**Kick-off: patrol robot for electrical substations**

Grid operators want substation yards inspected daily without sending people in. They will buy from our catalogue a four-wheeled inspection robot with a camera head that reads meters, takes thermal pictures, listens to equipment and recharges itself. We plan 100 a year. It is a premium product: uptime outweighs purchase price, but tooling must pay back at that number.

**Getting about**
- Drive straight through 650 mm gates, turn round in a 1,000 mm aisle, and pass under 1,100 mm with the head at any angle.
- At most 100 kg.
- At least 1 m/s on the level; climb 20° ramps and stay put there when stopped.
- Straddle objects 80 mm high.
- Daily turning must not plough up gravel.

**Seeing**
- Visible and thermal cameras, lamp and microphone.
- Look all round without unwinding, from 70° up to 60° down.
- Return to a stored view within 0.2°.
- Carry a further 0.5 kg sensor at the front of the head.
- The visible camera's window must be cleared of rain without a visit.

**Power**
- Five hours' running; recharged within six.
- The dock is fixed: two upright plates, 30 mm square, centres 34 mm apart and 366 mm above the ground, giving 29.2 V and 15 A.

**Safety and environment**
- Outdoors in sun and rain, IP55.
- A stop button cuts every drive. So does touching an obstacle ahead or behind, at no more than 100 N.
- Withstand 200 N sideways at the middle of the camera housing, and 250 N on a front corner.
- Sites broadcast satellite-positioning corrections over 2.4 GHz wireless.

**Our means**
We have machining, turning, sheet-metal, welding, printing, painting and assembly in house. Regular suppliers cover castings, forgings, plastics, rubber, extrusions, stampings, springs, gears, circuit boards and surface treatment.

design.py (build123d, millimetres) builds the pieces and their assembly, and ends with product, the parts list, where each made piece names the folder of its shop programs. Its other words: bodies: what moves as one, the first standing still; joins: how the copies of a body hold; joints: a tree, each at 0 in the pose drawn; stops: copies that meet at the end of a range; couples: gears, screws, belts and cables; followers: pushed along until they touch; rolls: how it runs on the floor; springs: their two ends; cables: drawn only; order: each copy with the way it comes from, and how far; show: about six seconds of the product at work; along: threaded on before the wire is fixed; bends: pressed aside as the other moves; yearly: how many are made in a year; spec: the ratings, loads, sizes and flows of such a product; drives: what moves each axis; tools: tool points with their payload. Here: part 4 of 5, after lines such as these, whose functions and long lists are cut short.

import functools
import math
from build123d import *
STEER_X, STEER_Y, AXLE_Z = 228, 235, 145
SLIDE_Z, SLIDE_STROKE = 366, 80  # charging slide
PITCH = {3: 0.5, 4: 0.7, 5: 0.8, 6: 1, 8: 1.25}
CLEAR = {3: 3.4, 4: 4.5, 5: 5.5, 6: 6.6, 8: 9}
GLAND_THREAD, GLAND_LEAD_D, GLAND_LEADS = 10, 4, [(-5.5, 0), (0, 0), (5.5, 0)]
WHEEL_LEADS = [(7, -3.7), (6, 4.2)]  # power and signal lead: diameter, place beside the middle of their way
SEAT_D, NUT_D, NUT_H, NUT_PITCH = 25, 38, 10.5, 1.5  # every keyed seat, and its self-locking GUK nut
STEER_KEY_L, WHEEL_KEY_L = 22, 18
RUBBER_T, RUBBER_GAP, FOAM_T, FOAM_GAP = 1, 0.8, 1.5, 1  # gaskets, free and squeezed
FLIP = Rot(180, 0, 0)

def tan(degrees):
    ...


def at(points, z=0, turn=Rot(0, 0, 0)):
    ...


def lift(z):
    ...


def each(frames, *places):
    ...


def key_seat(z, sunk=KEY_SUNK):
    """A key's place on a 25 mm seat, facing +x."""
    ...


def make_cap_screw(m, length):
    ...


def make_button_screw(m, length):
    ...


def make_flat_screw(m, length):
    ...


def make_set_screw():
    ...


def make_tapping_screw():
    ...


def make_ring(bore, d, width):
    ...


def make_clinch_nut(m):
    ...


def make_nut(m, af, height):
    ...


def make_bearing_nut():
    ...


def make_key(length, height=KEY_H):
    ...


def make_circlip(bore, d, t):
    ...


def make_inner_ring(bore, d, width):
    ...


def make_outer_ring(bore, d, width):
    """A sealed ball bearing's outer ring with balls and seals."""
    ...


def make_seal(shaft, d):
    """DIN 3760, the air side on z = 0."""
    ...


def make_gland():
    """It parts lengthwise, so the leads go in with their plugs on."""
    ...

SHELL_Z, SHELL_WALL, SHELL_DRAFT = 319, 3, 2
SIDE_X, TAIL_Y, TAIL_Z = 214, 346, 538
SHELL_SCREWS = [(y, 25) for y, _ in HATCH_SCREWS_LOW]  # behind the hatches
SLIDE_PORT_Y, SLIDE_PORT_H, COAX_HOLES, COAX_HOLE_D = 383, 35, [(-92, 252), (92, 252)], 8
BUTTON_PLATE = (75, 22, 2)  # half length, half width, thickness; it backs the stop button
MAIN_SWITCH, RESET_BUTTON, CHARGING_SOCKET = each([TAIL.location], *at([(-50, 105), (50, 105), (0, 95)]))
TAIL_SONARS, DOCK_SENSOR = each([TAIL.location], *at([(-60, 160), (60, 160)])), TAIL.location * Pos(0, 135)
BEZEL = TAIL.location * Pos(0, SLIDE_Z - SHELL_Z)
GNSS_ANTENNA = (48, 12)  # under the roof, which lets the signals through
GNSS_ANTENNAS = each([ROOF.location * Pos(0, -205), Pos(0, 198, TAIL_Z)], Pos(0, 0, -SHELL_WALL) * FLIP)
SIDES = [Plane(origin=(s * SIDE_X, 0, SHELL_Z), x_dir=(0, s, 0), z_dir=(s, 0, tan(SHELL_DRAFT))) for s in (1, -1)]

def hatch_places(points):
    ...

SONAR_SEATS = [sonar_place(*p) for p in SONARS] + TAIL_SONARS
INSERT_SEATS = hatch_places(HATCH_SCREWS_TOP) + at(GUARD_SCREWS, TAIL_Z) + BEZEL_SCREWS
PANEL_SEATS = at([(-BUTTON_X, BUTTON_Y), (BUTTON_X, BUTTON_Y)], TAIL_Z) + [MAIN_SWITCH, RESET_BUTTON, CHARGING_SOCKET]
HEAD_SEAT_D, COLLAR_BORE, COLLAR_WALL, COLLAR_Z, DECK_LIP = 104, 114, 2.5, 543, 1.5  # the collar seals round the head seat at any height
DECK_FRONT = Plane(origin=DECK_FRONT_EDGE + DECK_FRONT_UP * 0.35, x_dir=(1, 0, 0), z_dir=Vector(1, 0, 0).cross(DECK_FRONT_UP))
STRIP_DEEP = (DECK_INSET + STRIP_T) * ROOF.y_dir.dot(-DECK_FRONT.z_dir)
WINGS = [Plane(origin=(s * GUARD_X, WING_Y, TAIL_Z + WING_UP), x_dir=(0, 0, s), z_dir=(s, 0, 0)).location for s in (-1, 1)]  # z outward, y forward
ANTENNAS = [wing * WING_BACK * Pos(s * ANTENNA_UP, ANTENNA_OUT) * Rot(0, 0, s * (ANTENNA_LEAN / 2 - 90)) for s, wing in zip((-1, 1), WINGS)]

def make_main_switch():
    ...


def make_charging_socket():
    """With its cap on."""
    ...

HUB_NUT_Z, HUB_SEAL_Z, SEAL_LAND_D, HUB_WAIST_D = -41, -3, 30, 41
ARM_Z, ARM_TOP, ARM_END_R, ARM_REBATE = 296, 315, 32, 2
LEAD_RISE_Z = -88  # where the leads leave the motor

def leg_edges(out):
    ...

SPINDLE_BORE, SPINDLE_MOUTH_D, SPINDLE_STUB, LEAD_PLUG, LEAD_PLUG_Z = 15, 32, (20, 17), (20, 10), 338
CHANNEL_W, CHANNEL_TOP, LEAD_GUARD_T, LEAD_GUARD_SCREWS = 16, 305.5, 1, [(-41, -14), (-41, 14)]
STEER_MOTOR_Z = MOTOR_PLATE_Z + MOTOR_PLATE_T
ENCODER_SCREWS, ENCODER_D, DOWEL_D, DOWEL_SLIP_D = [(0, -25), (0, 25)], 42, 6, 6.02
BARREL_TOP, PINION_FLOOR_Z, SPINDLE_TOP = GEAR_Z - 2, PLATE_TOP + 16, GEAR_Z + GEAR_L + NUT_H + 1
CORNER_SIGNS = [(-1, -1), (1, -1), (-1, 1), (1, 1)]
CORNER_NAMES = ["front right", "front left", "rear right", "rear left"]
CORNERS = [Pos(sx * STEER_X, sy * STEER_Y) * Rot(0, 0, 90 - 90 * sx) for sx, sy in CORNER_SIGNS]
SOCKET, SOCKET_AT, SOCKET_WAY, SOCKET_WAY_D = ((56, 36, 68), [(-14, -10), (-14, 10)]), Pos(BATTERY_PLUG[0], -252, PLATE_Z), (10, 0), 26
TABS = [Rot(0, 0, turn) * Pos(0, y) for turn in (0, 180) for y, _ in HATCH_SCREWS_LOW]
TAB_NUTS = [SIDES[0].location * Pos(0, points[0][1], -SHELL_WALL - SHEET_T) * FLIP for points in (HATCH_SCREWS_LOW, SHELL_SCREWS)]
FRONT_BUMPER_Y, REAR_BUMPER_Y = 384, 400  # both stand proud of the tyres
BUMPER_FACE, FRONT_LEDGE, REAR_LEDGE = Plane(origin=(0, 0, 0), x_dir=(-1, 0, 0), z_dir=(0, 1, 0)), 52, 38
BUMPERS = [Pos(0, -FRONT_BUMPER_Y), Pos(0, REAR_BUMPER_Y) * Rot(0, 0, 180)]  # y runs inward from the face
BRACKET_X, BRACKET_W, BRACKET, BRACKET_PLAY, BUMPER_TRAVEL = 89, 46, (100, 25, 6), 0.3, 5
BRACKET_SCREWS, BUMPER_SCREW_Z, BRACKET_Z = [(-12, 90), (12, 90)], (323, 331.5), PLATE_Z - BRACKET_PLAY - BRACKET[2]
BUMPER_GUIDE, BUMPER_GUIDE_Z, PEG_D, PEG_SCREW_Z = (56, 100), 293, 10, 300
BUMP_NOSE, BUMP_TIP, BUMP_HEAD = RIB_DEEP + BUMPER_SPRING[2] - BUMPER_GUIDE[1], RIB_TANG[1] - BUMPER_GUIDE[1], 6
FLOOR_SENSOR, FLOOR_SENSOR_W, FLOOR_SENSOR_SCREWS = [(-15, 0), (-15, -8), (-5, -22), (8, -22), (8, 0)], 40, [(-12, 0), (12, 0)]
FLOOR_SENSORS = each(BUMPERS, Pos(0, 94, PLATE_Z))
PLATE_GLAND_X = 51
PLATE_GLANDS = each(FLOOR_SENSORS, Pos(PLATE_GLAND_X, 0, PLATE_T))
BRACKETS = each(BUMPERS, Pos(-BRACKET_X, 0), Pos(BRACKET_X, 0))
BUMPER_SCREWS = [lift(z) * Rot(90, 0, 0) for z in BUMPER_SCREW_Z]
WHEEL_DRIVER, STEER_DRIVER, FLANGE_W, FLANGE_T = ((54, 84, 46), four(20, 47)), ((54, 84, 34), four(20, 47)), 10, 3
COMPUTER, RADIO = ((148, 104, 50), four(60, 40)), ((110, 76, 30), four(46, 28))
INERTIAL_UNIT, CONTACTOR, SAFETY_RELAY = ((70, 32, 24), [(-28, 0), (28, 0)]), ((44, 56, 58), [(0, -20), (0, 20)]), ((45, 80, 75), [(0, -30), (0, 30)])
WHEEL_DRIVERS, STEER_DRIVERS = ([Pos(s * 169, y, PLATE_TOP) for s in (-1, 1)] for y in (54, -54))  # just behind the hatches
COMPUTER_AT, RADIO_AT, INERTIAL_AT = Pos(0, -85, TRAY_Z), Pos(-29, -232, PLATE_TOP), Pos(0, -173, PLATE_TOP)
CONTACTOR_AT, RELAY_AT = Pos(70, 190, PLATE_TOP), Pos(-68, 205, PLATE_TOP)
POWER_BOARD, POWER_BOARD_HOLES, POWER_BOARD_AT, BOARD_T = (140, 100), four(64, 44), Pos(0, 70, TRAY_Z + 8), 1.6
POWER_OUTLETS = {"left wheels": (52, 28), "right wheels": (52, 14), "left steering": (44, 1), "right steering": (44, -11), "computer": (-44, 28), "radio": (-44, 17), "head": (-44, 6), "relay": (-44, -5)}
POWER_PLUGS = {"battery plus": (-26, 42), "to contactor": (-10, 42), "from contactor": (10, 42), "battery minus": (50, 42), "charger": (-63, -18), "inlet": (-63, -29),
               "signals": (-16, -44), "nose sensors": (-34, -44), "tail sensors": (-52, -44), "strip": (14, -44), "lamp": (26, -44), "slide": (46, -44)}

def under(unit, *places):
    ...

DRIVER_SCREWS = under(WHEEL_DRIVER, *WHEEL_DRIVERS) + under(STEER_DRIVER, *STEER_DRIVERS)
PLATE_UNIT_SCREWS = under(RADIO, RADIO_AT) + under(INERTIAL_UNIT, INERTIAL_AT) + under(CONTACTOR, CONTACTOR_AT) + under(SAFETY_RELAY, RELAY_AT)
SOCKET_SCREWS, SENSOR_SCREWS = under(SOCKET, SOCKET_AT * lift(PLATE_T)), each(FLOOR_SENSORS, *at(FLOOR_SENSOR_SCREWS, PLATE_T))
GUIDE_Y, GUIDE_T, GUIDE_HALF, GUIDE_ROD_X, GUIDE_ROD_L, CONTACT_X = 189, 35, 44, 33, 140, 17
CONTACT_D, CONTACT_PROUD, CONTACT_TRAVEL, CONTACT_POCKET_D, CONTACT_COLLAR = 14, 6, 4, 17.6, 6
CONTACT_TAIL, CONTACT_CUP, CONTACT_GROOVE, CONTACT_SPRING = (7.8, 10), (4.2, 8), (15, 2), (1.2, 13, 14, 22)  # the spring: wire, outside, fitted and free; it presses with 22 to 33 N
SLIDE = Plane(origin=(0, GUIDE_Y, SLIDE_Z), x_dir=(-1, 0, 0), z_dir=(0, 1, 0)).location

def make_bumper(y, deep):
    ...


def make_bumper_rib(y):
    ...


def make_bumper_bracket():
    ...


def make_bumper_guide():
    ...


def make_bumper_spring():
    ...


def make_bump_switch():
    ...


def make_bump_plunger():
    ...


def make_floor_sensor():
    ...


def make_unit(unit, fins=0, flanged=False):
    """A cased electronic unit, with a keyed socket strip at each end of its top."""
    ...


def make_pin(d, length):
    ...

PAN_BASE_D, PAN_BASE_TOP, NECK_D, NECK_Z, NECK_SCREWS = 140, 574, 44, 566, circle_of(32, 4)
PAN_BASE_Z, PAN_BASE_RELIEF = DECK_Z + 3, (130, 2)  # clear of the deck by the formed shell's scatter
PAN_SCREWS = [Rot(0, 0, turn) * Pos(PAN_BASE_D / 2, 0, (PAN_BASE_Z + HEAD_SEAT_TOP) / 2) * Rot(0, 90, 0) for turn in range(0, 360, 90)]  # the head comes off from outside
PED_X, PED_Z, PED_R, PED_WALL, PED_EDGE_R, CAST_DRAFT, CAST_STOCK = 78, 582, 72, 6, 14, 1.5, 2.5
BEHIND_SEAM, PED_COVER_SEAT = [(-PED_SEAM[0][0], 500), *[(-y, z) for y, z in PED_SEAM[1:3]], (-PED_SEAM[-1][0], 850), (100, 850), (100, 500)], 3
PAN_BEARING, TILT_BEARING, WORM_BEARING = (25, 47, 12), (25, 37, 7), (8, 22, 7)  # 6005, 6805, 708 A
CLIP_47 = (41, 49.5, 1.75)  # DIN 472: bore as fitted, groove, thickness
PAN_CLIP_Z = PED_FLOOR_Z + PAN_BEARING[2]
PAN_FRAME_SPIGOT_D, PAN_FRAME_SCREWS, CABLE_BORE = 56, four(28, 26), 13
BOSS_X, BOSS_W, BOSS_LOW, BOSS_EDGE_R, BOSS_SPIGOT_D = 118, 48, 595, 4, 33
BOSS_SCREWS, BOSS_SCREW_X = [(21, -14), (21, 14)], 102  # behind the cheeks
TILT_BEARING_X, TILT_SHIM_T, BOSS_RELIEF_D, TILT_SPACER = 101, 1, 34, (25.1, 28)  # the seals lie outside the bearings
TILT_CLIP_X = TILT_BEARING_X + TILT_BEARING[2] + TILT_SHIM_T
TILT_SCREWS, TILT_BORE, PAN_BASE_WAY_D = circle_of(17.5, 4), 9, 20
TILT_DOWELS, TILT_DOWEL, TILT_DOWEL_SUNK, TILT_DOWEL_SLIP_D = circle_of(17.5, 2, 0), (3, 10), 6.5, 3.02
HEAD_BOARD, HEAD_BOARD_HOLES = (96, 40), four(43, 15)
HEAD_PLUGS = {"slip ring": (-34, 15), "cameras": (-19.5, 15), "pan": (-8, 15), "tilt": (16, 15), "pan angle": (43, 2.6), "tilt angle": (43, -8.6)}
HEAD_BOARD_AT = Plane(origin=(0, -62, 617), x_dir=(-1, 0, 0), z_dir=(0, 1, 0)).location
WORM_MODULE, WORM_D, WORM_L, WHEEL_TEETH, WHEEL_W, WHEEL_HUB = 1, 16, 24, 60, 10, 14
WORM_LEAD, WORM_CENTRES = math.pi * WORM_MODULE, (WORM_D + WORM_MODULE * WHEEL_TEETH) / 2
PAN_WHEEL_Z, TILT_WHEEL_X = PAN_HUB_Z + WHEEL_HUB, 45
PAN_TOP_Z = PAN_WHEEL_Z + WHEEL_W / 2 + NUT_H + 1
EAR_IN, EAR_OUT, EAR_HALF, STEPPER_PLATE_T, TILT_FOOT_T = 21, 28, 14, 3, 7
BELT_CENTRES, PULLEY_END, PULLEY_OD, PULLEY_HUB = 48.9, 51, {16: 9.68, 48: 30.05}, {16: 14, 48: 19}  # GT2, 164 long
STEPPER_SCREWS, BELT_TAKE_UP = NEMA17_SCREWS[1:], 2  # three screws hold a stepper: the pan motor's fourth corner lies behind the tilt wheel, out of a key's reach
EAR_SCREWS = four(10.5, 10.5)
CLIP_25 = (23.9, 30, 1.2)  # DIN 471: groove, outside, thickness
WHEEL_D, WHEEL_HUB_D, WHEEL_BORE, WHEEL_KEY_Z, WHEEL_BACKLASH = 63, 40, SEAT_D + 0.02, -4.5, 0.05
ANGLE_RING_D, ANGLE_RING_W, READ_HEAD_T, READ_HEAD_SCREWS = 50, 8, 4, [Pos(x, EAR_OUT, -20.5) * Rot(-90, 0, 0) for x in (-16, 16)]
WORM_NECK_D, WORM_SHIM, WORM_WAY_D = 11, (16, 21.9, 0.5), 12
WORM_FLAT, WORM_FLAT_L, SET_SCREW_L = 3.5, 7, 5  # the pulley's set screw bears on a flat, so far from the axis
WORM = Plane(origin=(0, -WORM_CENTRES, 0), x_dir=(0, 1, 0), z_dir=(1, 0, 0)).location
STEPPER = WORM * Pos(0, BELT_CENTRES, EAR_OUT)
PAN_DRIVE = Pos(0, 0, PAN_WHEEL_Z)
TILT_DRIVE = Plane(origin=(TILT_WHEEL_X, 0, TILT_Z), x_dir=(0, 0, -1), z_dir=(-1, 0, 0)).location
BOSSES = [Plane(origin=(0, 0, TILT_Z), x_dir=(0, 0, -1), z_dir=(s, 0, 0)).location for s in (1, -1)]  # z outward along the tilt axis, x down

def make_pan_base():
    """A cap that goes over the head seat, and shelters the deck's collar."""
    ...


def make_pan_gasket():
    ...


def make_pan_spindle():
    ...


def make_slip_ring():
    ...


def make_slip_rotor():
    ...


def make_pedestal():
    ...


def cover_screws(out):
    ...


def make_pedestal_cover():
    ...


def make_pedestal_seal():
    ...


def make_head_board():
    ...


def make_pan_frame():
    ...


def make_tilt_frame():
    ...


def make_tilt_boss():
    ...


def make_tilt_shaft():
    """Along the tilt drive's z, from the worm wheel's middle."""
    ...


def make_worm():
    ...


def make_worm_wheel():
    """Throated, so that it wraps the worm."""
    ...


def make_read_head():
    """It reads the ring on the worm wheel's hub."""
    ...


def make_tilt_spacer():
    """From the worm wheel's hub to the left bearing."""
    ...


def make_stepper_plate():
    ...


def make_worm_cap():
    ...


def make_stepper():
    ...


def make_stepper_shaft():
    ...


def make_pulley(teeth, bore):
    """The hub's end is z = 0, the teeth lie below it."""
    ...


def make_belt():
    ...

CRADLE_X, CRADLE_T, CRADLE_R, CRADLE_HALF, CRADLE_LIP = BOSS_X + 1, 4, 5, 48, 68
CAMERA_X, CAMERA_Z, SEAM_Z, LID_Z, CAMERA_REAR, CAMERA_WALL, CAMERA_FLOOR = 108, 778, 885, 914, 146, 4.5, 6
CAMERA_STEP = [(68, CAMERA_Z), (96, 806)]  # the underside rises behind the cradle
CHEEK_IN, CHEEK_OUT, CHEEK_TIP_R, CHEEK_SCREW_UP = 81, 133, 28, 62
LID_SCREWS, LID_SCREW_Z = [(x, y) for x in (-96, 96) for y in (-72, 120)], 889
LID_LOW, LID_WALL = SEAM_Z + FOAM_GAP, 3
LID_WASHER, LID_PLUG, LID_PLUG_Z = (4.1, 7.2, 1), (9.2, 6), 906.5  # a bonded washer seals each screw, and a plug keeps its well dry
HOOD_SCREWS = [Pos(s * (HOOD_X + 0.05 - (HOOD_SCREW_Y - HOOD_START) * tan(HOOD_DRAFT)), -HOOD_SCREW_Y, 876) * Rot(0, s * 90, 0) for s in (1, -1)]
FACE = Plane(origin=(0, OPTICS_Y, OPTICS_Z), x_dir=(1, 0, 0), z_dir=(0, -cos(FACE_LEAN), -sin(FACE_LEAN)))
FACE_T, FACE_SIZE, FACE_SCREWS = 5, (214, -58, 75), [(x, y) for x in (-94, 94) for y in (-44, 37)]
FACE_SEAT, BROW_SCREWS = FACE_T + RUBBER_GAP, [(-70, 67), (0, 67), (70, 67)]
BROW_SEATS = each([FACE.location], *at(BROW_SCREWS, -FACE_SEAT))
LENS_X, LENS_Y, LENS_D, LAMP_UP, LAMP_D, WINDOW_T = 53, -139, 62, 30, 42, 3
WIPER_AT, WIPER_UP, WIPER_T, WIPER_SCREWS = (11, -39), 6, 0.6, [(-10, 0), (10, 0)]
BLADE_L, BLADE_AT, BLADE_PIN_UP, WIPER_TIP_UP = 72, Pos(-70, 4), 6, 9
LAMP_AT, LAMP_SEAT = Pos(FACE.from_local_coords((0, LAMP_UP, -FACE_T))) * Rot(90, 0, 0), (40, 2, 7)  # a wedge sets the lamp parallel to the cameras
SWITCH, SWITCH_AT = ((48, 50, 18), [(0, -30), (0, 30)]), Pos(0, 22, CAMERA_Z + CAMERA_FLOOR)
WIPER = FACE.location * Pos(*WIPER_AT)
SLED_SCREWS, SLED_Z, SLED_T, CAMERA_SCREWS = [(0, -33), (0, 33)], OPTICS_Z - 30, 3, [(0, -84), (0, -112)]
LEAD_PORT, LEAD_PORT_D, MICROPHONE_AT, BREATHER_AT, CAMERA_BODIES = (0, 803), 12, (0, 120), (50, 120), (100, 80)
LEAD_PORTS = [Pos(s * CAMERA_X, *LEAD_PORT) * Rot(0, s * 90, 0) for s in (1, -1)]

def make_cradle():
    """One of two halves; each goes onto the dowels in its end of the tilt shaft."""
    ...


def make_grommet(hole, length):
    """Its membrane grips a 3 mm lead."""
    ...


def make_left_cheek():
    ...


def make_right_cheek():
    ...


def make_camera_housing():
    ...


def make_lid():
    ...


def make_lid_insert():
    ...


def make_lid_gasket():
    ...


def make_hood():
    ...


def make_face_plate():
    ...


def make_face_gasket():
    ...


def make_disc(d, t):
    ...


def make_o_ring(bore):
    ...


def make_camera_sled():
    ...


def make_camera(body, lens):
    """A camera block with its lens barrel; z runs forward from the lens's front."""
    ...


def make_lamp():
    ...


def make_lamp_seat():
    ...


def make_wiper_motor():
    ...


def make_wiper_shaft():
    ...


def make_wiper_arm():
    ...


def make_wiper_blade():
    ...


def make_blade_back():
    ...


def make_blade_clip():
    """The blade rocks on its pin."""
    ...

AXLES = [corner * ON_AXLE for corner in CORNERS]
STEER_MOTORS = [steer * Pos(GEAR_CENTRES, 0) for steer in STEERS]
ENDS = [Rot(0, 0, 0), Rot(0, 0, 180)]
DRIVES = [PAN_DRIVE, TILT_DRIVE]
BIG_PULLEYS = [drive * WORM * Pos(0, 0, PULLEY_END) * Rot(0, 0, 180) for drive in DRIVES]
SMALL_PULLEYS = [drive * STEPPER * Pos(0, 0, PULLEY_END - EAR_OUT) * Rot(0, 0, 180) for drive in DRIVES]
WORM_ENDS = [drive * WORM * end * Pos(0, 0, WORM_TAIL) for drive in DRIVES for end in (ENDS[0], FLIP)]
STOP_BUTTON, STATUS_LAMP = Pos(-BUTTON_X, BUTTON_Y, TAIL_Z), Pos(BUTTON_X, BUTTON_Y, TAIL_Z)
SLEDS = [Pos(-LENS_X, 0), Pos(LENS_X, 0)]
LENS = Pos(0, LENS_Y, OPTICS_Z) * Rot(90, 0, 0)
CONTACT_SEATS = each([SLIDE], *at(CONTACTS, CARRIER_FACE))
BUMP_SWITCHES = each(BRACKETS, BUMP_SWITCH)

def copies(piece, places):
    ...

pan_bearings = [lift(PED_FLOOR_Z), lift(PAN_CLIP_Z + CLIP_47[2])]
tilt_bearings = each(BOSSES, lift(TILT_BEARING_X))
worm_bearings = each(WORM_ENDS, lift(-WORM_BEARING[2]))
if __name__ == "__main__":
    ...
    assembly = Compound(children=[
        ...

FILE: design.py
        MAIN_SWITCH * make_main_switch(),  # Main switch-1
        RESET_BUTTON * make_main_switch(),  # Reset button-1
        CHARGING_SOCKET * make_charging_socket(),  # Charging socket-1
        *copies(make_nut(22, 26, 4), each([*each([STOP_BUTTON, STATUS_LAMP], lift(-BUTTON_PLATE[2])), *PANEL_SEATS[2:]], lift(-SHELL_WALL) * FLIP)),  # Panel nut
        *copies(make_ring(22, 26, RUBBER_T), PANEL_SEATS),  # Panel gasket
        *copies(make_grommet(COAX_HOLE_D, SHELL_WALL), at(COAX_HOLES, TAIL_Z)),  # Antenna grommet
        *copies(make_bumper_bracket(), BRACKETS),  # Bumper bracket
        *copies(make_bumper_guide(), BRACKETS),  # Bumper guide
        *copies(make_cap_screw(5, 25), each(BRACKETS, *at(BRACKET_SCREWS, PEG_SCREW_Z, FLIP))),  # Bracket screw
        *copies(make_bumper_spring(), each(BUMP_SWITCHES, lift(BUMP_NOSE) * FLIP)),  # Bumper spring
        *copies(make_bump_switch(), BUMP_SWITCHES),  # Bumper switch
        *copies(make_bump_plunger(), BUMP_SWITCHES),  # Bumper switch plunger
        *copies(make_floor_sensor(), FLOOR_SENSORS),  # Floor sensor
        *copies(make_button_screw(4, 16), SENSOR_SCREWS),  # Floor sensor screw
        *copies(make_gland(), PLATE_GLANDS),  # Plate gland
        BUMPERS[0] * make_bumper(FRONT_BUMPER_Y, FRONT_LEDGE),  # Front bumper-1
        BUMPERS[1] * make_bumper(REAR_BUMPER_Y, REAR_LEDGE),  # Rear bumper-1
        BUMPERS[0] * make_bumper_rib(FRONT_BUMPER_Y),  # Bumper rib-1
        BUMPERS[1] * make_bumper_rib(REAR_BUMPER_Y),  # Rear bumper rib-1
        *copies(make_button_screw(4, 10), each(BRACKETS, *BUMPER_SCREWS)),  # Bumper screw

        lift(0) * make_pan_base(),  # Pan base-1
        *copies(make_flat_screw(5, 30), PAN_SCREWS),  # Pan base screw
        lift(COLLAR_Z + 1.5) * make_pan_gasket(),  # Pan base gasket-1
        lift(PAN_CLIP_Z) * make_ring(SEAT_D + 0.1, 31, CLIP_47[2]),  # Pan shim-1
        lift(0) * make_pan_spindle(),  # Pan spindle-1
        *copies(make_cap_screw(5, 16), at(NECK_SCREWS, PAN_BASE_Z + PAN_BASE_RELIEF[1], FLIP)),  # Pan spindle screw
        lift(PAN_TOP_Z) * make_slip_ring(),  # Slip ring stator-1
        lift(PAN_TOP_Z) * make_slip_rotor(),  # Slip ring rotor-1
        lift(PAN_WHEEL_Z + WHEEL_W / 2) * make_bearing_nut(),  # Pan nut-1
        PAN_DRIVE * make_pan_frame(),  # Pan frame-1
        *copies(make_flat_screw(5, 16), at(PAN_FRAME_SCREWS, PED_Z, FLIP)),  # Pan frame screw
        lift(PAN_CLIP_Z) * make_circlip(*CLIP_47),  # Pan circlip-1
        *copies(make_outer_ring(*PAN_BEARING), pan_bearings),  # Pan bearing outer
        *copies(make_inner_ring(*PAN_BEARING), pan_bearings),  # Pan bearing inner
        lift(PED_Z) * make_seal(SEAL_LAND_D, PAN_BEARING[1]),  # Pan seal-1
        lift(0) * make_pedestal(),  # Pedestal-1
        *copies(make_pedestal_cover(), ENDS),  # Pedestal cover
        *copies(make_cap_screw(4, 12), each(ENDS, *cover_screws(PED_COVER_SEAT))),  # Pedestal cover screw
        *copies(make_pedestal_seal(), ENDS),  # Pedestal seal
        ENDS[1] * HEAD_BOARD_AT * make_head_board(),  # Head board-1
        *copies(make_tapping_screw(), each([ENDS[1] * HEAD_BOARD_AT], *at(HEAD_BOARD_HOLES, BOARD_T))),  # Head board screw
        *copies(make_worm_wheel(), DRIVES),  # Worm wheel
        *copies(make_key(WHEEL_KEY_L), each(DRIVES, key_seat(WHEEL_KEY_Z).location)),  # Worm wheel key
        *copies(make_ring(WHEEL_HUB_D + 0.05, ANGLE_RING_D, ANGLE_RING_W), each(DRIVES, lift(-WHEEL_W / 2) * FLIP)),  # Angle ring
        *copies(make_read_head(), DRIVES),  # Angle sensor
        *copies(make_button_screw(3, 10), each(each(DRIVES, *READ_HEAD_SCREWS), lift(READ_HEAD_T))),  # Angle sensor screw
        *copies(make_worm(), each(DRIVES, WORM)),  # Worm
        *copies(make_outer_ring(*WORM_BEARING), worm_bearings),  # Worm bearing outer
        *copies(make_inner_ring(*WORM_BEARING), worm_bearings),  # Worm bearing inner
        *copies(make_ring(*WORM_SHIM), WORM_ENDS),  # Worm shim
        *copies(make_worm_cap(), each(DRIVES, WORM * FLIP * lift(EAR_OUT))),  # Worm cap
        *copies(make_button_screw(3, 10), each(each(DRIVES, WORM * FLIP), *at(EAR_SCREWS, EAR_OUT + STEPPER_PLATE_T))),  # Worm cap screw
        *copies(make_stepper_plate(), each(DRIVES, WORM * lift(EAR_OUT))),  # Stepper plate
        *copies(make_button_screw(3, 10), each(each(DRIVES, WORM), *at(EAR_SCREWS, EAR_OUT + STEPPER_PLATE_T))),  # Stepper plate screw
        *copies(make_stepper(), each(DRIVES, STEPPER)),  # Head stepper
        *copies(make_stepper_shaft(), each(DRIVES, STEPPER * Rot(0, 0, 180))),  # Head stepper shaft
        *copies(make_cap_screw(3, 6), each(each(DRIVES, STEPPER), *at(STEPPER_SCREWS, STEPPER_PLATE_T))),  # Head stepper screw
        *copies(make_pulley(48, 8), BIG_PULLEYS),  # Worm pulley
        *copies(make_pulley(16, 5), SMALL_PULLEYS),  # Stepper pulley
        *copies(make_set_screw(), each(BIG_PULLEYS, Pos(WORM_FLAT + SET_SCREW_L, 0, -3.5) * Rot(0, 90, 0))),  # Worm set screw
        *copies(make_set_screw(), each(SMALL_PULLEYS, Pos(7, 0, -3.5) * Rot(0, 90, 0))),  # Stepper set screw
        *copies(make_belt(), each(DRIVES, WORM * lift(PULLEY_END - 11.5))),  # Belt
        TILT_DRIVE * make_tilt_frame(),  # Tilt frame-1
        *copies(make_tilt_boss(), BOSSES),  # Tilt boss
        *copies(make_cap_screw(5, 40), each(BOSSES, *at(BOSS_SCREWS, BOSS_SCREW_X))),  # Tilt boss screw
        *copies(make_seal(SEAT_D, TILT_BEARING[1]), each(BOSSES, lift(BOSS_X) * FLIP)),  # Tilt seal
        *copies(make_outer_ring(*TILT_BEARING), tilt_bearings),  # Tilt bearing outer
        *copies(make_inner_ring(*TILT_BEARING), tilt_bearings),  # Tilt bearing inner
        TILT_DRIVE * make_tilt_shaft(),  # Tilt shaft-1
        *copies(make_circlip(*CLIP_25), [*each(BOSSES, lift(TILT_CLIP_X)), TILT_DRIVE * lift(WHEEL_W / 2)]),  # Tilt circlip
        BOSSES[0] * lift(TILT_WHEEL_X + WHEEL_HUB) * make_tilt_spacer(),  # Tilt spacer-1
        *copies(make_ring(25.1, 29, TILT_SHIM_T), each(BOSSES, lift(TILT_CLIP_X - TILT_SHIM_T))),  # Tilt shim
        *copies(make_pin(*TILT_DOWEL), each(BOSSES, *at(TILT_DOWELS, CRADLE_X - TILT_DOWEL_SUNK))),  # Cradle dowel

        *copies(make_cradle(), ENDS),  # Cradle
        *copies(make_button_screw(4, 10), each(BOSSES, *at(TILT_SCREWS, CRADLE_X + CRADLE_T))),  # Cradle screw
        *copies(make_clinch_nut(5), each(SLEDS, *at(SLED_SCREWS, CAMERA_Z - CRADLE_T, FLIP))),  # Cradle nut
        *copies(make_grommet(TILT_BORE, CRADLE_T), each(BOSSES, lift(CRADLE_X + CRADLE_T))),  # Cable grommet
        lift(0) * make_left_cheek(),  # Left cheek-1
        lift(0) * make_right_cheek(),  # Right cheek-1
        *copies(make_button_screw(4, 10), each(BOSSES, Pos(-CHEEK_SCREW_UP, 0, CHEEK_OUT - 4))),  # Cheek screw
        lift(0) * make_camera_housing(),  # Camera housing-1
        *copies(make_grommet(LEAD_PORT_D, 5), each(LEAD_PORTS, lift(-2))),  # Housing grommet
        *copies(make_camera_sled(), SLEDS),  # Camera sled
        *copies(make_cap_screw(5, 16), each(SLEDS, *at(SLED_SCREWS, CAMERA_Z + CAMERA_FLOOR + SLED_T))),  # Sled screw
        SLEDS[0] * LENS * make_camera(CAMERA_BODIES[0], 52),  # Zoom camera-1
        SLEDS[1] * LENS * make_camera(CAMERA_BODIES[1], 54),  # Thermal camera-1
        *copies(make_button_screw(4, 10), each(SLEDS, *at(CAMERA_SCREWS, SLED_Z - SLED_T, FLIP))),  # Camera screw
        Pos(*MICROPHONE_AT, CAMERA_STEP[1][1]) * make_disc(9.8, 4.5),  # Microphone-1
        Pos(*BREATHER_AT, CAMERA_STEP[1][1]) * make_disc(9.8, 6),  # Breather-1
        SWITCH_AT * make_unit(SWITCH, flanged=True),  # Network switch-1
        *copies(make_button_screw(4, 8), each(under(SWITCH, SWITCH_AT), lift(FLANGE_T))),  # Network switch screw
        lift(SEAM_Z) * make_lid_gasket(),  # Lid gasket-1
        lift(0) * make_lid(),  # Lid-1
        *copies(make_lid_insert(), BROW_SEATS),  # Lid insert
        *copies(make_flat_screw(3, 10), each([FACE.location], *at(BROW_SCREWS))),  # Brow screw
        *copies(make_ring(*LID_WASHER), at(LID_SCREWS, LID_SCREW_Z)),  # Lid washer
        *copies(make_cap_screw(4, 14), at(LID_SCREWS, LID_SCREW_Z + LID_WASHER[2])),  # Lid screw
        *copies(make_pin(*LID_PLUG), at(LID_SCREWS, LID_PLUG_Z)),  # Lid plug
        lift(0) * make_hood(),  # Hood-1
        *copies(make_flat_screw(3, 10), HOOD_SCREWS),  # Hood screw
        *copies(make_ring(CLEAR[3], 10, 1), each(HOOD_SCREWS, lift(-LID_WALL - 0.1) * FLIP)),  # Hood spacer
        FACE.location * make_face_plate(),  # Face plate-1
        FACE.location * lift(-FACE_T - RUBBER_T) * make_face_gasket(),  # Face gasket-1
        *copies(make_flat_screw(4, 12), each([FACE.location], *at(FACE_SCREWS))),  # Face screw
        FACE.location * Pos(-LENS_X, 0, -WINDOW_T) * make_disc(LENS_D - 0.2, WINDOW_T),  # Camera window-1
        FACE.location * Pos(LENS_X, 0, -WINDOW_T) * make_disc(LENS_D - 0.2, 2),  # Thermal window-1
        FACE.location * Pos(0, LAMP_UP, -WINDOW_T) * make_disc(LAMP_D - 0.2, WINDOW_T),  # Lamp window-1
        LAMP_AT * make_lamp_seat(),  # Lamp seat-1
        LAMP_AT * lift(-LAMP_SEAT[2]) * make_lamp(),  # Head lamp-1
        WIPER * lift(-FACE_T) * make_wiper_motor(),  # Wiper motor-1
        *copies(make_flat_screw(3, 10), each([WIPER], *at(WIPER_SCREWS))),  # Wiper motor screw
        WIPER * lift(1 - FACE_T) * make_o_ring(6),  # Wiper seal-1
        WIPER * make_wiper_shaft(),  # Wiper shaft-1
        WIPER * lift(WIPER_UP) * make_wiper_arm(),  # Wiper arm-1
        WIPER * lift(WIPER_UP + WIPER_T) * make_button_screw(3, 6),  # Wiper screw-1
        WIPER * BLADE_AT * make_wiper_blade(),  # Wiper blade-1
        WIPER * BLADE_AT * make_blade_back(),  # Wiper blade back-1
        WIPER * BLADE_AT * make_blade_clip(),  # Wiper blade clip-1
    ])


# ---- the product
def made(name, material, finish, **more):
    return {name: {"folder": name.lower().replace(" ", "_"), "material": material, "finish": finish, **more}}


def bought(title, material, finish, grams, **more):
    return {"bought": title, "material": material, "finish": finish, "grams": grams, **more}


def standard(title, *names, **more):
    return {name: {"bought": title, **more} for name in names}


def screws(title, *names):
    # Threads in metal are set with medium thread locker, which also seals the through holes
    return standard(title, *names, finish="stainless steel")


def thread(d, places, depth, pitch=None, male=False):
    return [{"male": male, "d": d, "pitch": pitch or PITCH[d], "from": list(p.position), "to": list((p * lift(-depth)).position)} for p in places]


def bearing(title, outer, inner, grams, outer_share=0.35):
    return {name: bought(title, "bearing steel 100Cr6", "ground steel", round(grams * share, 1)) for name, share in ((outer, outer_share), (inner, 1 - outer_share))}


def cased(title, unit, finish, grams):
    return bought(title, "aluminium", finish, grams, threads=thread(4, at(unit[1], 0, FLIP), 10))


def nth(k, *names):
    """The copies of corner or drive k; (name, n) where each has n of them."""
    counted = [name if isinstance(name, tuple) else (name, 1) for name in names]
    return [f"{name}-{k * n + i + 1}" for name, n in counted for i in range(n)]


def first(*names):
    return nth(0, *names)


def way(place, sign=1):
    return [round(sign * v, 6) for v in place.z_axis.direction]


def put(names, come_from=None, travel=60):
    return {"put": names, **({"from": come_from, "travel": travel} if come_from else {})}


def slid(names, *path):
    return {"put": names, "path": [list(move) for move in path]}


def group(name, steps, come_from, travel):
    return [{"group": name, "steps": steps}, put([f"@{name}"], come_from, travel)]


def driven_in(names, places, travel=30):
    return [put([name], way(place), travel) for name, place in zip(names, places)]


ABOVE, BELOW, AHEAD, BEHIND, LEFT, RIGHT = [0, 0, 1], [0, 0, -1], [0, -1, 0], [0, 1, 0], [1, 0, 0], [-1, 0, 0]


def steering_steps(k):
    motor = [put(nth(k, "Steering motor", "Steering motor shaft")), put(nth(k, "Motor plate"), BELOW), put(nth(k, ("Steering motor screw", 4)), BELOW),
             *[put(nth(k, name), BELOW) for name in ("Steering pinion", "Pinion washer", "Pinion screw")]]
    # Seal and lower cone go onto the bare spindle. A slotted shim behind the flange seats the seal in the housing; the upper cone is pressed on with the flange on the anvil
    spindle = [put(nth(k, "Steering spindle")), put(nth(k, "Steering seal"), ABOVE, 120), put(nth(2 * k, "Steering bearing cone"), ABOVE, 120)]
    steps = [put(nth(k, "Steering housing")), put(nth(2 * k, ("Housing dowel", 2)), BELOW), put(nth(2 * k + 1, ("Housing dowel", 2)), ABOVE),
             put(nth(2 * k, "Steering bearing cup"), BELOW), put(nth(2 * k + 1, "Steering bearing cup"), ABOVE),
             *group(f"{CORNER_NAMES[k]} spindle", spindle, BELOW, 120), put(nth(2 * k + 1, "Steering bearing cone"), ABOVE, 80),
             put(nth(k, "Lead plug"), BELOW), slid(nth(k, "Steering key"), CORNERS[k].x_axis.direction * 8, (0, 0, 60)),
             put(nth(k, "Steering gear"), ABOVE), put(nth(k, "Steering nut"), ABOVE), *group(f"{CORNER_NAMES[k]} steering motor", motor, ABOVE, 60),
             put(nth(k, ("Motor plate screw", 4)), ABOVE, 130), put(nth(k, "Steering encoder", "Encoder magnet"), ABOVE, 110), put(nth(k, ("Encoder screw", 2)), ABOVE, 110)]
    return [*group(f"{CORNER_NAMES[k]} steering", steps, ABOVE, 60), put(nth(k, ("Housing screw", 4)), BELOW)]

def leg_steps(k):
    out, back = way(AXLES[k]), way(AXLES[k], -1)
    # Seal and outer cone go onto the bare axle. A split ring behind the flange seats the seal in the carrier; the inner cone is pressed on with the flange on the anvil
    axle = [put(nth(k, "Axle")), put(nth(k, "Hub seal"), back), put(nth(2 * k + 1, "Hub bearing cone"), back)]
    hub = [put(nth(k, "Hub carrier")), put(nth(2 * k, "Hub bearing cup"), back), put(nth(2 * k + 1, "Hub bearing cup"), out),
           *group(f"{CORNER_NAMES[k]} axle", axle, out, 60), put(nth(2 * k, "Hub bearing cone"), back), put(nth(k, "Axle nut"), back)]
    cover = [put(nth(k, "Drive cover")), put(nth(k, "Brake release plug"), back)]
    steps = [put(nth(k, "Leg")), put(nth(k, "Wheel motor", "Wheel motor shaft"), back), put(nth(k, ("Wheel motor screw", 4)), out),
             *group(f"{CORNER_NAMES[k]} arm", [put(nth(k, "Leg arm")), put(nth(k, "Stop pin"), ABOVE)], ABOVE, 60), put(nth(k, ("Leg screw", 4)), ABOVE),
             *group(f"{CORNER_NAMES[k]} cover", cover, back, 110), *driven_in(nth(k, ("Drive cover screw", 5)), each([AXLES[k]], *leg_edges(0)))]
    return [*group(f"{CORNER_NAMES[k]} leg", steps, BELOW, 60), put(nth(k, ("Spindle screw", 6)), BELOW, 30), put(nth(k, "Lead guard"), BELOW, 30), put(nth(k, ("Lead guard screw", 2)), BELOW, 30),
            *group(f"{CORNER_NAMES[k]} hub", hub, out, 60), put(nth(k, ("Hub carrier screw", 4)), out, 100)]


def wheel_steps(k):
    out = way(AXLES[k])
    return [*group(f"{CORNER_NAMES[k]} wheel", [put(nth(k, "Rim")), put(nth(k, "Tyre"), out, 100)], out, 120), put(nth(k, ("Rim screw", 4)), out)]


def worm_steps(k):
    along, back = way(DRIVES[k] * WORM), way(DRIVES[k] * WORM, -1)
    rings = lambda i: nth(2 * k + i, "Worm bearing outer", "Worm bearing inner")
    stepper = [put(nth(k, "Head stepper", "Head stepper shaft")), put(nth(k, "Stepper plate"), along), put(nth(k, ("Head stepper screw", 3)), along)]
    return [{**put(nth(k, "Worm"), along, 100), "lead": WORM_LEAD, "at": list((DRIVES[k] * WORM).position)}, put(rings(0), along), put(rings(1), back),
            put(nth(2 * k, "Worm shim"), along), put(nth(2 * k + 1, "Worm shim"), back), put(nth(k, "Worm cap"), back), put(nth(k, ("Worm cap screw", 4)), back),
            *group(f"head stepper {k + 1}", stepper, along, 100), put(nth(k, ("Stepper plate screw", 4)), along)]


def belt_steps(k, *path):
    # The endless belt goes on together with its pulleys, and the motor's slots tension it
    return [slid(nth(k, "Worm pulley", "Stepper pulley"), *path), put(nth(k, "Worm set screw", "Stepper set screw"), list(BIG_PULLEYS[k].x_axis.direction)), {"put": nth(k, "Belt"), "in_place": "wound"}]


def pedestal_steps():
    rings = lambda i, name: nth(i, f"{name} bearing outer", f"{name} bearing inner")
    wheel = lambda k: {"group": f"worm wheel {k + 1}", "steps": [put(nth(k, "Worm wheel")), put(nth(k, "Angle ring"), way(DRIVES[k], -1))]}
    sensor = lambda k: [put(nth(k, name), way(DRIVES[k] * READ_HEAD_SCREWS[0])) for name in ("Angle sensor", ("Angle sensor screw", 2))]
    pan = [put(["Pan frame-1"]), put(["Pan circlip-1"], ABOVE), put(rings(0, "Pan"), BELOW), put(["Pan shim-1"], ABOVE), put(rings(1, "Pan"), ABOVE), put(["Pan seal-1"], BELOW), put(["Pan spindle-1"], BELOW, 90),
           slid(["Worm wheel key-1"], (8, 0, 0), (0, 0, 50)), wheel(0), put(["@worm wheel 1"], ABOVE), put(["Pan nut-1"], ABOVE), put(first("Slip ring stator", "Slip ring rotor"), ABOVE), *worm_steps(0), *sensor(0)]
    shaft = [put(["Tilt shaft-1"]), put(nth(0, ("Cradle dowel", 2)), LEFT), put(nth(1, ("Cradle dowel", 2)), RIGHT), put(["Worm wheel key-2"], BELOW), put(["Tilt circlip-3"], RIGHT, 180)]
    ends = [put(names, side) for k, side in enumerate((LEFT, RIGHT)) for names in (rings(k, "Tilt"), nth(k, "Tilt shim"), nth(k, "Tilt circlip"), nth(k, "Tilt seal"))]
    return [put(["Pedestal-1"]), put(["Tilt boss-1"], LEFT),
            {"group": "pan drive", "steps": pan}, slid(["@pan drive"], (0, 0, 26), (0, -130, 0)), put(first(("Pan frame screw", 4)), BELOW),
            {"group": "tilt drive", "steps": [put(["Tilt frame-1"]), *worm_steps(1), *belt_steps(1, (0, 0, -60))]}, slid(["@tilt drive"], (-3.5, 0, 0), (0, 110, 0)), put(nth(0, ("Tilt boss screw", 2)), LEFT),
            wheel(1), slid(["@worm wheel 2"], (0, -3, 0), (0, -6.5, 9), (0, 0, 16), (0, -110, 0)), *group("tilt shaft", shaft, RIGHT, 250), put(["Tilt spacer-1"], LEFT, 80),
            put(["Tilt boss-2"], RIGHT), put(nth(1, ("Tilt boss screw", 2)), RIGHT), *ends, *belt_steps(0, (17.5, 0, 0), (0, -90, 0)), *sensor(1)]


def head_steps():
    board = [put(["Pedestal cover-2"]), put(["Head board-1"], AHEAD), put(first(("Head board screw", 4)), AHEAD)]
    cradle = [step for k, side in enumerate((LEFT, RIGHT)) for step in
              [*group(f"cradle {k + 1}", [put(nth(k, "Cradle")), put(nth(1 - k, ("Cradle nut", 2)), BELOW), put(nth(k, "Cable grommet"), side)], side, 130), put(nth(k, ("Cradle screw", 4)), side)]]
    hood = [put(["Hood-1"]), *driven_in(first(("Hood spacer", 2)), each(HOOD_SCREWS, FLIP))]
    fore, aft = way(FACE.location), way(FACE.location, -1)
    face = [put(["Face plate-1"]), put(first("Camera window", "Thermal window", "Lamp window"), fore), put(first("Lamp seat", "Wiper seal", "Face gasket"), aft), put(["Head lamp-1"], BEHIND), put(first("Wiper motor", "Wiper shaft"), aft),
            put(first(("Wiper motor screw", 2)), fore)]
    cameras = [step for k, name in enumerate(first("Zoom camera", "Thermal camera")) for step in
               group(f"camera {k + 1}", [put([name]), put(nth(k, "Camera sled"), BELOW), put(nth(k, ("Camera screw", 2)), BELOW)], ABOVE, 120)]
    return [*pedestal_steps(), put(["Pan base-1"], BELOW), put(first(("Pan spindle screw", 4)), BELOW), {"put": first(("Pedestal seal", 2)), "in_place": "wound"},
            put(["Pedestal cover-1"], AHEAD), *group("rear cover", board, BEHIND, 60),
            put(nth(0, ("Pedestal cover screw", 4)), AHEAD), put(nth(1, ("Pedestal cover screw", 4)), BEHIND), *cradle,
            put(["Camera housing-1"], ABOVE), put(first("Microphone", "Breather", "Network switch"), ABOVE, 110), put(first(("Network switch screw", 2)), ABOVE, 110),
            *driven_in(first(("Housing grommet", 2)), LEAD_PORTS), *cameras, put(first(("Sled screw", 4)), ABOVE, 130),
            *group("face", face, fore, 110), put(first(("Face screw", 4)), fore), *group("wiper", [put(["Wiper arm-1"]), put(first("Wiper blade", "Wiper blade back", "Wiper blade clip"), RIGHT)], fore, 30), put(["Wiper screw-1"], fore),
            put(["Lid gasket-1"], ABOVE), *group("lid", [put(["Lid-1"]), put(first(("Lid insert", 3)), fore)], ABOVE, 60), put(first(("Brow screw", 3)), fore),
            *[put(first((name, 4)), ABOVE) for name in ("Lid washer", "Lid screw", "Lid plug")], *group("hood", hood, AHEAD, 120), *driven_in(first(("Hood screw", 2)), HOOD_SCREWS),
            put(["Left cheek-1"], LEFT), put(["Right cheek-1"], RIGHT), *driven_in(first(("Cheek screw", 2)), BOSSES)]


def chassis_steps():
    tub = [put(["Keel-1"]), put(first(("Battery rail", 2)), ABOVE), put(["Keel end-1"], AHEAD), *group("door frame", [put(["Door frame-1"]), put(first(("Door nut", 4)), AHEAD)], BEHIND, 60),
           put(["Sponson-1"], RIGHT), put(["Sponson-2"], LEFT), put(first(("Ballast", 2)), ABOVE), put(first(("Ballast screw", 4)), BELOW), slid(first(("Battery strip", 2)), (0, 0, 10), (0, 520, 0))]
    guides = [step for k, place in enumerate(BUMP_SWITCHES) for step in
              group(f"bumper guide {k + 1}", [put(nth(k, "Bumper guide")), put(nth(k, "Bumper switch", "Bumper switch plunger"), way(place)), put(nth(k, "Bumper bracket"), ABOVE)], BELOW, 40)]
    carrier = [put(["Contact carrier-1"]), put(first(("Guide rod", 2)), AHEAD), put(first(("Guide rod screw", 2)), BEHIND, 100)]
    contacts = [step for k in range(2) for step in group(f"contact {k + 1}", [put(nth(k, "Charging contact")), put(nth(k, "Contact seal"), BEHIND)], BEHIND, 40)]
    slide = [put(["Slide guide-1"]), put(first("Push rod case", "Push rod"), AHEAD), put(first(("Push rod screw", 2)), BEHIND), *group("contact carrier", carrier, BEHIND, 140), put(["Contact carrier screw-1"], BEHIND, 110),
             put(first(("Contact spring", 2)), BEHIND), *contacts, put(["Contact cap-1"], BEHIND), put(first(("Contact cap screw", 4)), BEHIND)]
    tray = [put(["Tray-1"]), put(first(("Standoff", 4)), BELOW), put(first("Computer", "Power board"), ABOVE), put(first(("Computer screw", 4)), BELOW), put(first(("Power board screw", 4)), ABOVE)]
    tower = [put(["Tower plate-1"]), put(first(("Tower half", 2)), BELOW), put(["Tower web-1"], AHEAD), put(["Tower web-2"], BEHIND),
             *group("head seat", [put(["Head seat-1"]), put(["Head seat dowel-1"], ABOVE)], ABOVE, 60), put(first(("Head seat screw", 4)), BELOW), put(["Pan base gasket-1"], ABOVE)]
    tabs = [step for k in range(4) for step in group(f"tab {k + 1}", [put(nth(k, "Shell tab")), put(nth(k, ("Tab nut", 2)), way(TABS[k] * TAB_NUTS[0]))], ABOVE, 60)]
    return [put(["Base plate-1"]), {"put": ["Plate seal-1"], "in_place": "wound"}, put(first(("Tub seal", 2), "Battery socket", ("Floor sensor", 2)), BELOW), *tabs,
            put(first(("Tab screw", 8), ("Socket screw", 2), ("Floor sensor screw", 4), ("Plate gland", 2)), ABOVE),
            put(first(("Wheel driver", 2), ("Steering driver", 2), "Radio", "Inertial unit", "Contactor", "Safety relay"), ABOVE), put(first(("Driver screw", len(DRIVER_SCREWS))), ABOVE),
            put(first(("Unit screw", len(PLATE_UNIT_SCREWS))), BELOW), *group("charging slide", slide, ABOVE, 100), put(first(("Guide screw", 2)), BELOW),
            *[step for k in range(4) for step in steering_steps(k)], *group("tub", tub, BELOW, 60), put(first(("Keel screw", 8)), BELOW, 30),
            *[step for k in range(4) for step in leg_steps(k)],
            *group("tray", tray, ABOVE, 180), put(first(("Tray screw", 4)), ABOVE, 180), *group("tower", tower, ABOVE, 180), put(first(("Tower screw", 4)), ABOVE, 250),
            *guides, put(first(("Bracket screw", 8)), BELOW, 40), *[step for k in range(4) for step in wheel_steps(k)]]


def shell_steps():
    deck = [put(["Deck-1"]), put(["Light band-1"], ABOVE), put(["Light strip-1"], BELOW), put(["Deck gasket-1"], BELOW)]
    guard = [put(["Button guard-1"]), put(nth(0, ("Guard nut", 2)), LEFT), put(nth(1, ("Guard nut", 2)), RIGHT)]
    for k, (wing, antenna) in enumerate(zip(WINGS, ANTENNAS)):
        guard += [*group(f"antenna {k + 1}", [put(nth(k, "Antenna bracket")), put(nth(k, "Antenna"), way(antenna)), put(nth(k, "Antenna nut"), way(antenna, -1), 20)], way(wing), 30),
                  put(nth(k, ("Antenna bracket screw", 2)), way(wing))]
    steps = [put(["Shell-1"]), *driven_in(first(("Shell insert", 8)), each(INSERT_SEATS, FLIP)), *driven_in(first(("Ultrasonic sensor", 6), "Dock sensor"), [*SONAR_SEATS, DOCK_SENSOR]),
             *driven_in(first(("Panel gasket", 5), ("GNSS antenna", 2)), PANEL_SEATS + GNSS_ANTENNAS),
             put(first("Stop button body", "Stop button head"), ABOVE), put(first("Status lamp body", "Status lamp dome"), ABOVE), put(["Backing plate-1"], BELOW), put(nth(0, ("Panel nut", 2)), BELOW),
             put(["Stop button contacts-1"], BELOW), put(first("Main switch", "Reset button", "Charging socket"), way(MAIN_SWITCH)), put(first(("Panel nut", 5))[2:], way(MAIN_SWITCH, -1)), put(first(("Antenna grommet", 2)), ABOVE),
             *group("guard", guard, ABOVE, 60), put(first(("Guard screw", 2)), ABOVE), *group("deck", deck, ABOVE, 80)]
    return [*group("shell", steps, ABOVE, 260), *driven_in(first(("Shell screw", 4)), hatch_places(SHELL_SCREWS)),
            *group("bezel", [put(["Slide bezel-1"]), put(["Slide seal-1"], AHEAD)], BEHIND, 60), put(first(("Bezel screw", 2)), way(BEZEL)),
            put(nth(0, ("Bumper spring", 2)), AHEAD), put(nth(1, ("Bumper spring", 2)), BEHIND), *group("front bumper", [put(["Front bumper-1"]), put(["Bumper rib-1"], BEHIND)], AHEAD, 90),
            *group("rear bumper", [put(["Rear bumper-1"]), put(["Rear bumper rib-1"], AHEAD)], BEHIND, 90), put(nth(0, ("Bumper screw", 4)), AHEAD), put(nth(1, ("Bumper screw", 4)), BEHIND)]


def battery_steps():
    """The pack slides in under the rear bumper, onto its socket."""
    steps = [put(["Battery door-1"]), put(["Door handle-1"], BEHIND), put(first(("Handle screw", 2), "Door gasket", ("Door spacer", 4)), AHEAD), put(["Battery-1"], AHEAD), put(first(("Battery screw", 4)), BEHIND)]
    return [*group("battery", steps, BEHIND, 660), put(first(("Door screw", 4)), BEHIND, 30)]


def hatch_steps(k):
    out = way(SIDES[k].location)
    return [*group(f"hatch {k + 1}", [put(nth(k, "Hatch")), put(nth(k, "Hatch gasket", ("Hatch rib", 2), ("Hatch spacer", 4)), way(SIDES[k].location, -1))], out, 80), put(nth(k, ("Hatch screw", 4)), out)]


def hinge(name, on, moves, place, **more):
    return {"name": name, "type": "hinge", "on": on, "moves": moves, "at": list(place.position), "axis": way(place), **more}


def joined(how, names, *others):
    """Each copy to the other in turn; several share one where there are fewer others."""
    return [[name, others[k * len(others) // len(names)], how] for k, name in enumerate(names)]


# ---- cables
def run(body, d, corners):
    """Straight from corner to corner, each rounded to three and a half diameters."""
    p = [Vector(corner) for corner in corners]
    ways = [(b - a).normalized() for a, b in zip(p, p[1:])]
    stops = [(p[0], ways[0])]
    for corner, before, after in zip(p[1:], ways, ways[1:]):
        back = 3.5 * d * tan(before.get_angle(after) / 2)
        stops += [(corner - before * back, before), (corner + after * back, after)]
    return [[body, [round(v, 2) for v in point], [round(v, 4) for v in heading]] for point, heading in [*stops, (p[-1], ways[-1])]]


def cable(d, *corners, body="chassis", finish="black rubber", then=()):
    return {"d": d, "finish": finish, "through": run(body, d, corners) + (run(then[0], d, then[1:]) if then else [])}


def hop(d, a, b, z, *via):
    """Out of one upright socket, level at height z, and into another."""
    return cable(d, a, *[(x, y, z) for x, y, *_ in (a, *via, b)], b)


def spot(place, *point):
    return tuple((place * Pos(*point)).position)


def plug(name):
    return spot(POWER_BOARD_AT, *{**POWER_OUTLETS, **POWER_PLUGS}[name], BOARD_T)


def head_plug(name, out=0):
    return spot(ENDS[1] * HEAD_BOARD_AT, *HEAD_PLUGS[name], BOARD_T + out)


def socket(unit, place, end, x=0):
    (_, long, high), _ = unit
    return spot(place, x, end * (long / 2 - 7), high + 5)


def drivers(side):
    """The sockets of one side's wheel driver and steering driver, by their end and how far outward they lie."""
    return [lambda end, out, unit=unit, place=places[side > 0]: socket(unit, place, end, side * out) for unit, places in ((WHEEL_DRIVER, WHEEL_DRIVERS), (STEER_DRIVER, STEER_DRIVERS))]


def corner_cables(k):
    (sx, sy), low, top = CORNER_SIGNS[k], (ARM_Z + ARM_REBATE + CHANNEL_TOP) / 2, SPINDLE_TOP + SPINDLE_STUB[1]
    here = lambda *points: [(sx * x, sy * y, z) for x, y, z in points]
    (wheel_driver, steer_driver), wheel = drivers(sx), []
    # The wheel's two torsion-rated leads cross the steering joint on its axis; they are threaded before their plugs for the driver go on
    for (d, off), out in zip(WHEEL_LEADS, (-4, 6) if sx * sy < 0 else (6, -4)):
        rising = [spot(CORNERS[k], x, off, z) for x, z in ((LEAD_RISE_Z, AXLE_Z + 48), (LEAD_RISE_Z, low), (0, low), (0, top), (0, top + 0.1))]
        to, z = wheel_driver(sy, out), 448 + sx * sy * off
        wheel.append(cable(d, *rising[:-1], body=f"{CORNER_NAMES[k]} leg", finish="orange rubber", then=("chassis", rising[-1], (*rising[-1][:2], z), *here((218, 190, z), (172, 140, z)), (*to[:2], z), to)))
    motor = cable(5, *[spot(STEER_MOTORS[k], x, 0, STEER_MOTOR_Z + 76) for x in (34, 60)], *here((124, 150, 440)), (*steer_driver(sy, -12)[:2], 430), steer_driver(sy, -12))
    encoder = cable(3, *here((STEER_X, STEER_Y - ENCODER_D / 2, 400), (STEER_X, 190, 400), (189, 150, 400)), (*steer_driver(sy, 20)[:2], 400), steer_driver(sy, 20))
    return [*wheel, motor, encoder]


def side_cables(s):
    """Supply and CAN for one side's two drivers, its brakes' supply with the torque-off lines, one charging contact's lead and one antenna's."""
    name, feed_z, steer_z = ("left", 449, 436) if s > 0 else ("right", 486, 474)
    (wheel_driver, steer_driver), seat, antenna, hole = drivers(s), CONTACT_SEATS[s < 0], ANTENNAS[s > 0], COAX_HOLES[s > 0]
    charger, radio, x = spot(POWER_BOARD_AT * Pos(3.6 + 3.6 * s, 0), *POWER_PLUGS["charger"], BOARD_T), socket(RADIO, RADIO_AT, 1, s * 46), s * CONTACT_X
    # The contact's lead rolls in a free loop under the tray as the slide runs out
    return [hop(9, plug(f"{name} wheels"), wheel_driver(1, -18), feed_z, (s * 112, 106)), hop(5, plug(f"{name} steering"), steer_driver(1, -20), steer_z, (s * 75, 50), (s * 118, -19)),
            hop(4, socket(SAFETY_RELAY, RELAY_AT, -1, 16 * s), wheel_driver(1, 14), 425.5 - 2.5 * s, (s * 125, 150)),
            hop(4, socket(COMPUTER, COMPUTER_AT, -1, s * 62), steer_driver(-1, -20), 480), hop(4, steer_driver(1, 14.5), wheel_driver(-1, 14.5), 392),
            cable(4, spot(seat, 0, 0, CONTACT_CUP[1] - CONTACT_COLLAR - CONTACT_TAIL[1]), (x, 150, SLIDE_Z), body="contacts",
                  then=("chassis", (x, 149, SLIDE_Z), (x, 90, SLIDE_Z), (x, 90, 396), (x, 160, 396), (x, 160, 434 + 2.5 * s), (-56 + 4 * s, 130, 434 + 2.5 * s), (*charger[:2], 434 + 2.5 * s), charger)),
            cable(3, spot(antenna, 0, 0, -8), spot(antenna, 0, 0, -30), (*hole, antenna.position.Z), (*hole, 470), (s * 104, 225, 345), (s * 122, 130, 345), (s * 122, -130, 345), (s * 98, -190, 380), (*radio[:2], 380), radio)]


def chain(start, seats):
    """From sensor to sensor; the first lead comes by the corners given."""
    ends = [[[spot(seat, x, 0, z) for z in (-22, -42)] for x in (3, -3)] for seat in seats]
    return [cable(3, *a, *b[0][::-1]) for a, b in zip([start, *[end[1] for end in ends]], ends)]


def chassis_cables():
    relay, contactor, radio, computer, inertial = (functools.partial(socket, *unit) for unit in (
        (SAFETY_RELAY, RELAY_AT), (CONTACTOR, CONTACTOR_AT), (RADIO, RADIO_AT), (COMPUTER, COMPUTER_AT), (INERTIAL_UNIT, INERTIAL_AT)))
    ring, strip, battery = PAN_TOP_Z - 24, spot(DECK_FRONT.location, 14, 0, -STRIP_DEEP - 3), functools.partial(spot, SOCKET_AT * Pos(*SOCKET_WAY))
    up = lambda point, z: [point, (*point[:2], z)]
    button = lambda seat, to, z: cable(3, spot(seat, 0, 0, -34), spot(seat, 0, 0, -60), *up(to, z)[::-1])
    fore, aft = ([spot(antenna, 0, 0, GNSS_ANTENNA[1] + out) for out in (0, 28)] for antenna in GNSS_ANTENNAS)
    return [cable(8, *up(battery(-6, 2), 352), (54, -205, 352), (79, -150, 446), (79, 10, 446), (60, 70, 474), *up(plug("battery plus"), 474)[::-1]),
            cable(8, *up(battery(6, 2), 348), (66, -190, 348), (79, -160, 416), (79, 0, 416), (85, 36, 464), *up(plug("battery minus"), 464)[::-1]),
            cable(3, *[spot(MAIN_SWITCH, 0, 0, z) for z in (-34, -60)], (100, 240, 340), (100, 158, 340), (70, 156, 340), (76, -230, 340), *up(battery(5, -8), 340)[::-1]),
            cable(3, *up(battery(-5, -8), 368), (40, -160, 368), (40, -160, 484), *up(computer(-1, 40), 484)[::-1]),
            cable(7, *[spot(CHARGING_SOCKET, 0, 0, z) for z in (-34, -70)], (-24, 200, 470), *up(plug("inlet"), 470)[::-1]),
            cable(3, *up(spot(SLIDE, 0, 14, -113), 392), (0, -158, 392), (0, -158, 484), *up(computer(-1), 484)[::-1]),
            hop(8, plug("to contactor"), contactor(1, 4), 454), hop(8, plug("from contactor"), contactor(-1), 445),
            hop(4, plug("computer"), computer(1, -30), 479, (-30, 75)), hop(4, plug("radio"), radio(1, -30), 445, (-80, 87), (-80, -160)), hop(4, plug("relay"), relay(-1), 451, (-68, 90)),
            hop(3, relay(1, 6), contactor(1, -12), 440), hop(3, spot(STOP_BUTTON, -5, 0, -47), relay(1, 2), 460), button(RESET_BUTTON, relay(1, -2), 422), hop(3, relay(1, -6), computer(1, -68), 480, (-79, 150)),
            hop(4, plug("head"), relay(-1, 5), 457, (-56, 95)), hop(4, relay(-1, -5), (0, 2.5, ring), 496), hop(4, computer(1), (0, -2.5, ring), 500),
            cable(5, *up(computer(-1, 30), 480), (30, -168, 480), (30, -168, 430), *up(radio(1, 30), 392)[::-1]), hop(3, computer(-1, -10), inertial(1, -10), 476), hop(5, computer(1, -16), plug("signals"), 482),
            cable(3, *fore, *up(inertial(-1), 400)[::-1]), cable(3, *aft, (20, 0, 495), (20, -140, 490), *up(inertial(1, 20), 480)[::-1]),
            hop(3, plug("lamp"), spot(STATUS_LAMP, 0, 0, -13), 495), cable(3, *up(plug("strip"), 492), (strip[0], -95, 492), (strip[0], -120, strip[2]), strip),
            cable(3, *up(plug("slide"), 430), (30, 45, 430), (30, 130, 428), (0, 175, 426), (0, 175, 394), *up(spot(SLIDE, 0, 14, -108), 394)[::-1]),
            *chain([*up(plug("nose sensors"), 432), (-20, 4, 432), (80, 4, 432), (80, -190, 432)], [SONAR_SEATS[k] for k in (2, 0, 1, 3)]),
            *chain([*up(plug("tail sensors"), 464), (-80, 40, 464), (-80, 270, 464)], [TAIL_SONARS[1], DOCK_SENSOR, TAIL_SONARS[0]])]


def bumper_cables(k):
    """The orange leads of one bumper's switches, and its floor sensor's lead. In front they hang in drip loops; at the rear they stay above the battery's way."""
    here, relay, computer = functools.partial(spot, FLOOR_SENSORS[k]), functools.partial(socket, SAFETY_RELAY, RELAY_AT, 1), socket(COMPUTER, COMPUTER_AT, 2 * k - 1, 50 - 100 * k)
    inner, middle, outer = (PLATE_GLAND_X + x for x, _ in GLAND_LEADS)
    loops = ([[here(-BRACKET_X - 2, 26, -52), here(-BRACKET_X - 2, -4, -52), here(-30, -4, -46), here(middle, 0, -32)], [here(BRACKET_X + 2, 26, -78), here(BRACKET_X + 2, -6, -78), here(outer, 0, -60)]],
             [[here(30, 26.5, -16), here(middle, 0, -16)], [here(60.5, 26.5, -16), here(outer, 0, -16)]])[k]
    leads = []
    for i, (switch, loop) in enumerate(zip(BUMP_SWITCHES[2 * k:], loops)):
        to = relay((11, 16, -11, -16)[2 * k + i])
        inside = [(*loop[-1][:2], 398), (to[0], 272, 398), (to[0], 272, 430)] if k else [(*loop[-1][:2], 375 + 5 * i), (-52 + 6 * i, -150, 375), (-52 + 6 * i, 157, 375), (-52 + 6 * i, 157, 430)]
        leads.append(cable(GLAND_LEAD_D, *[spot(switch, 0, 0, BUMP_HEAD + z) for z in (0, 14.5)], *loop, *inside, (*to[:2], 430), to, finish="orange rubber"))
    inside = [here(inner, 0, 76), (-36, 225, 394), (-36, 225, 493)] if k else [here(inner, 0, 68), (46, -165, 386), (46, -165, 488)]
    return [*leads, cable(GLAND_LEAD_D, here(FLOOR_SENSOR_W / 2, 0, -17), here(inner, 0, -17), *inside, (*computer[:2], inside[-1][2]), computer)]
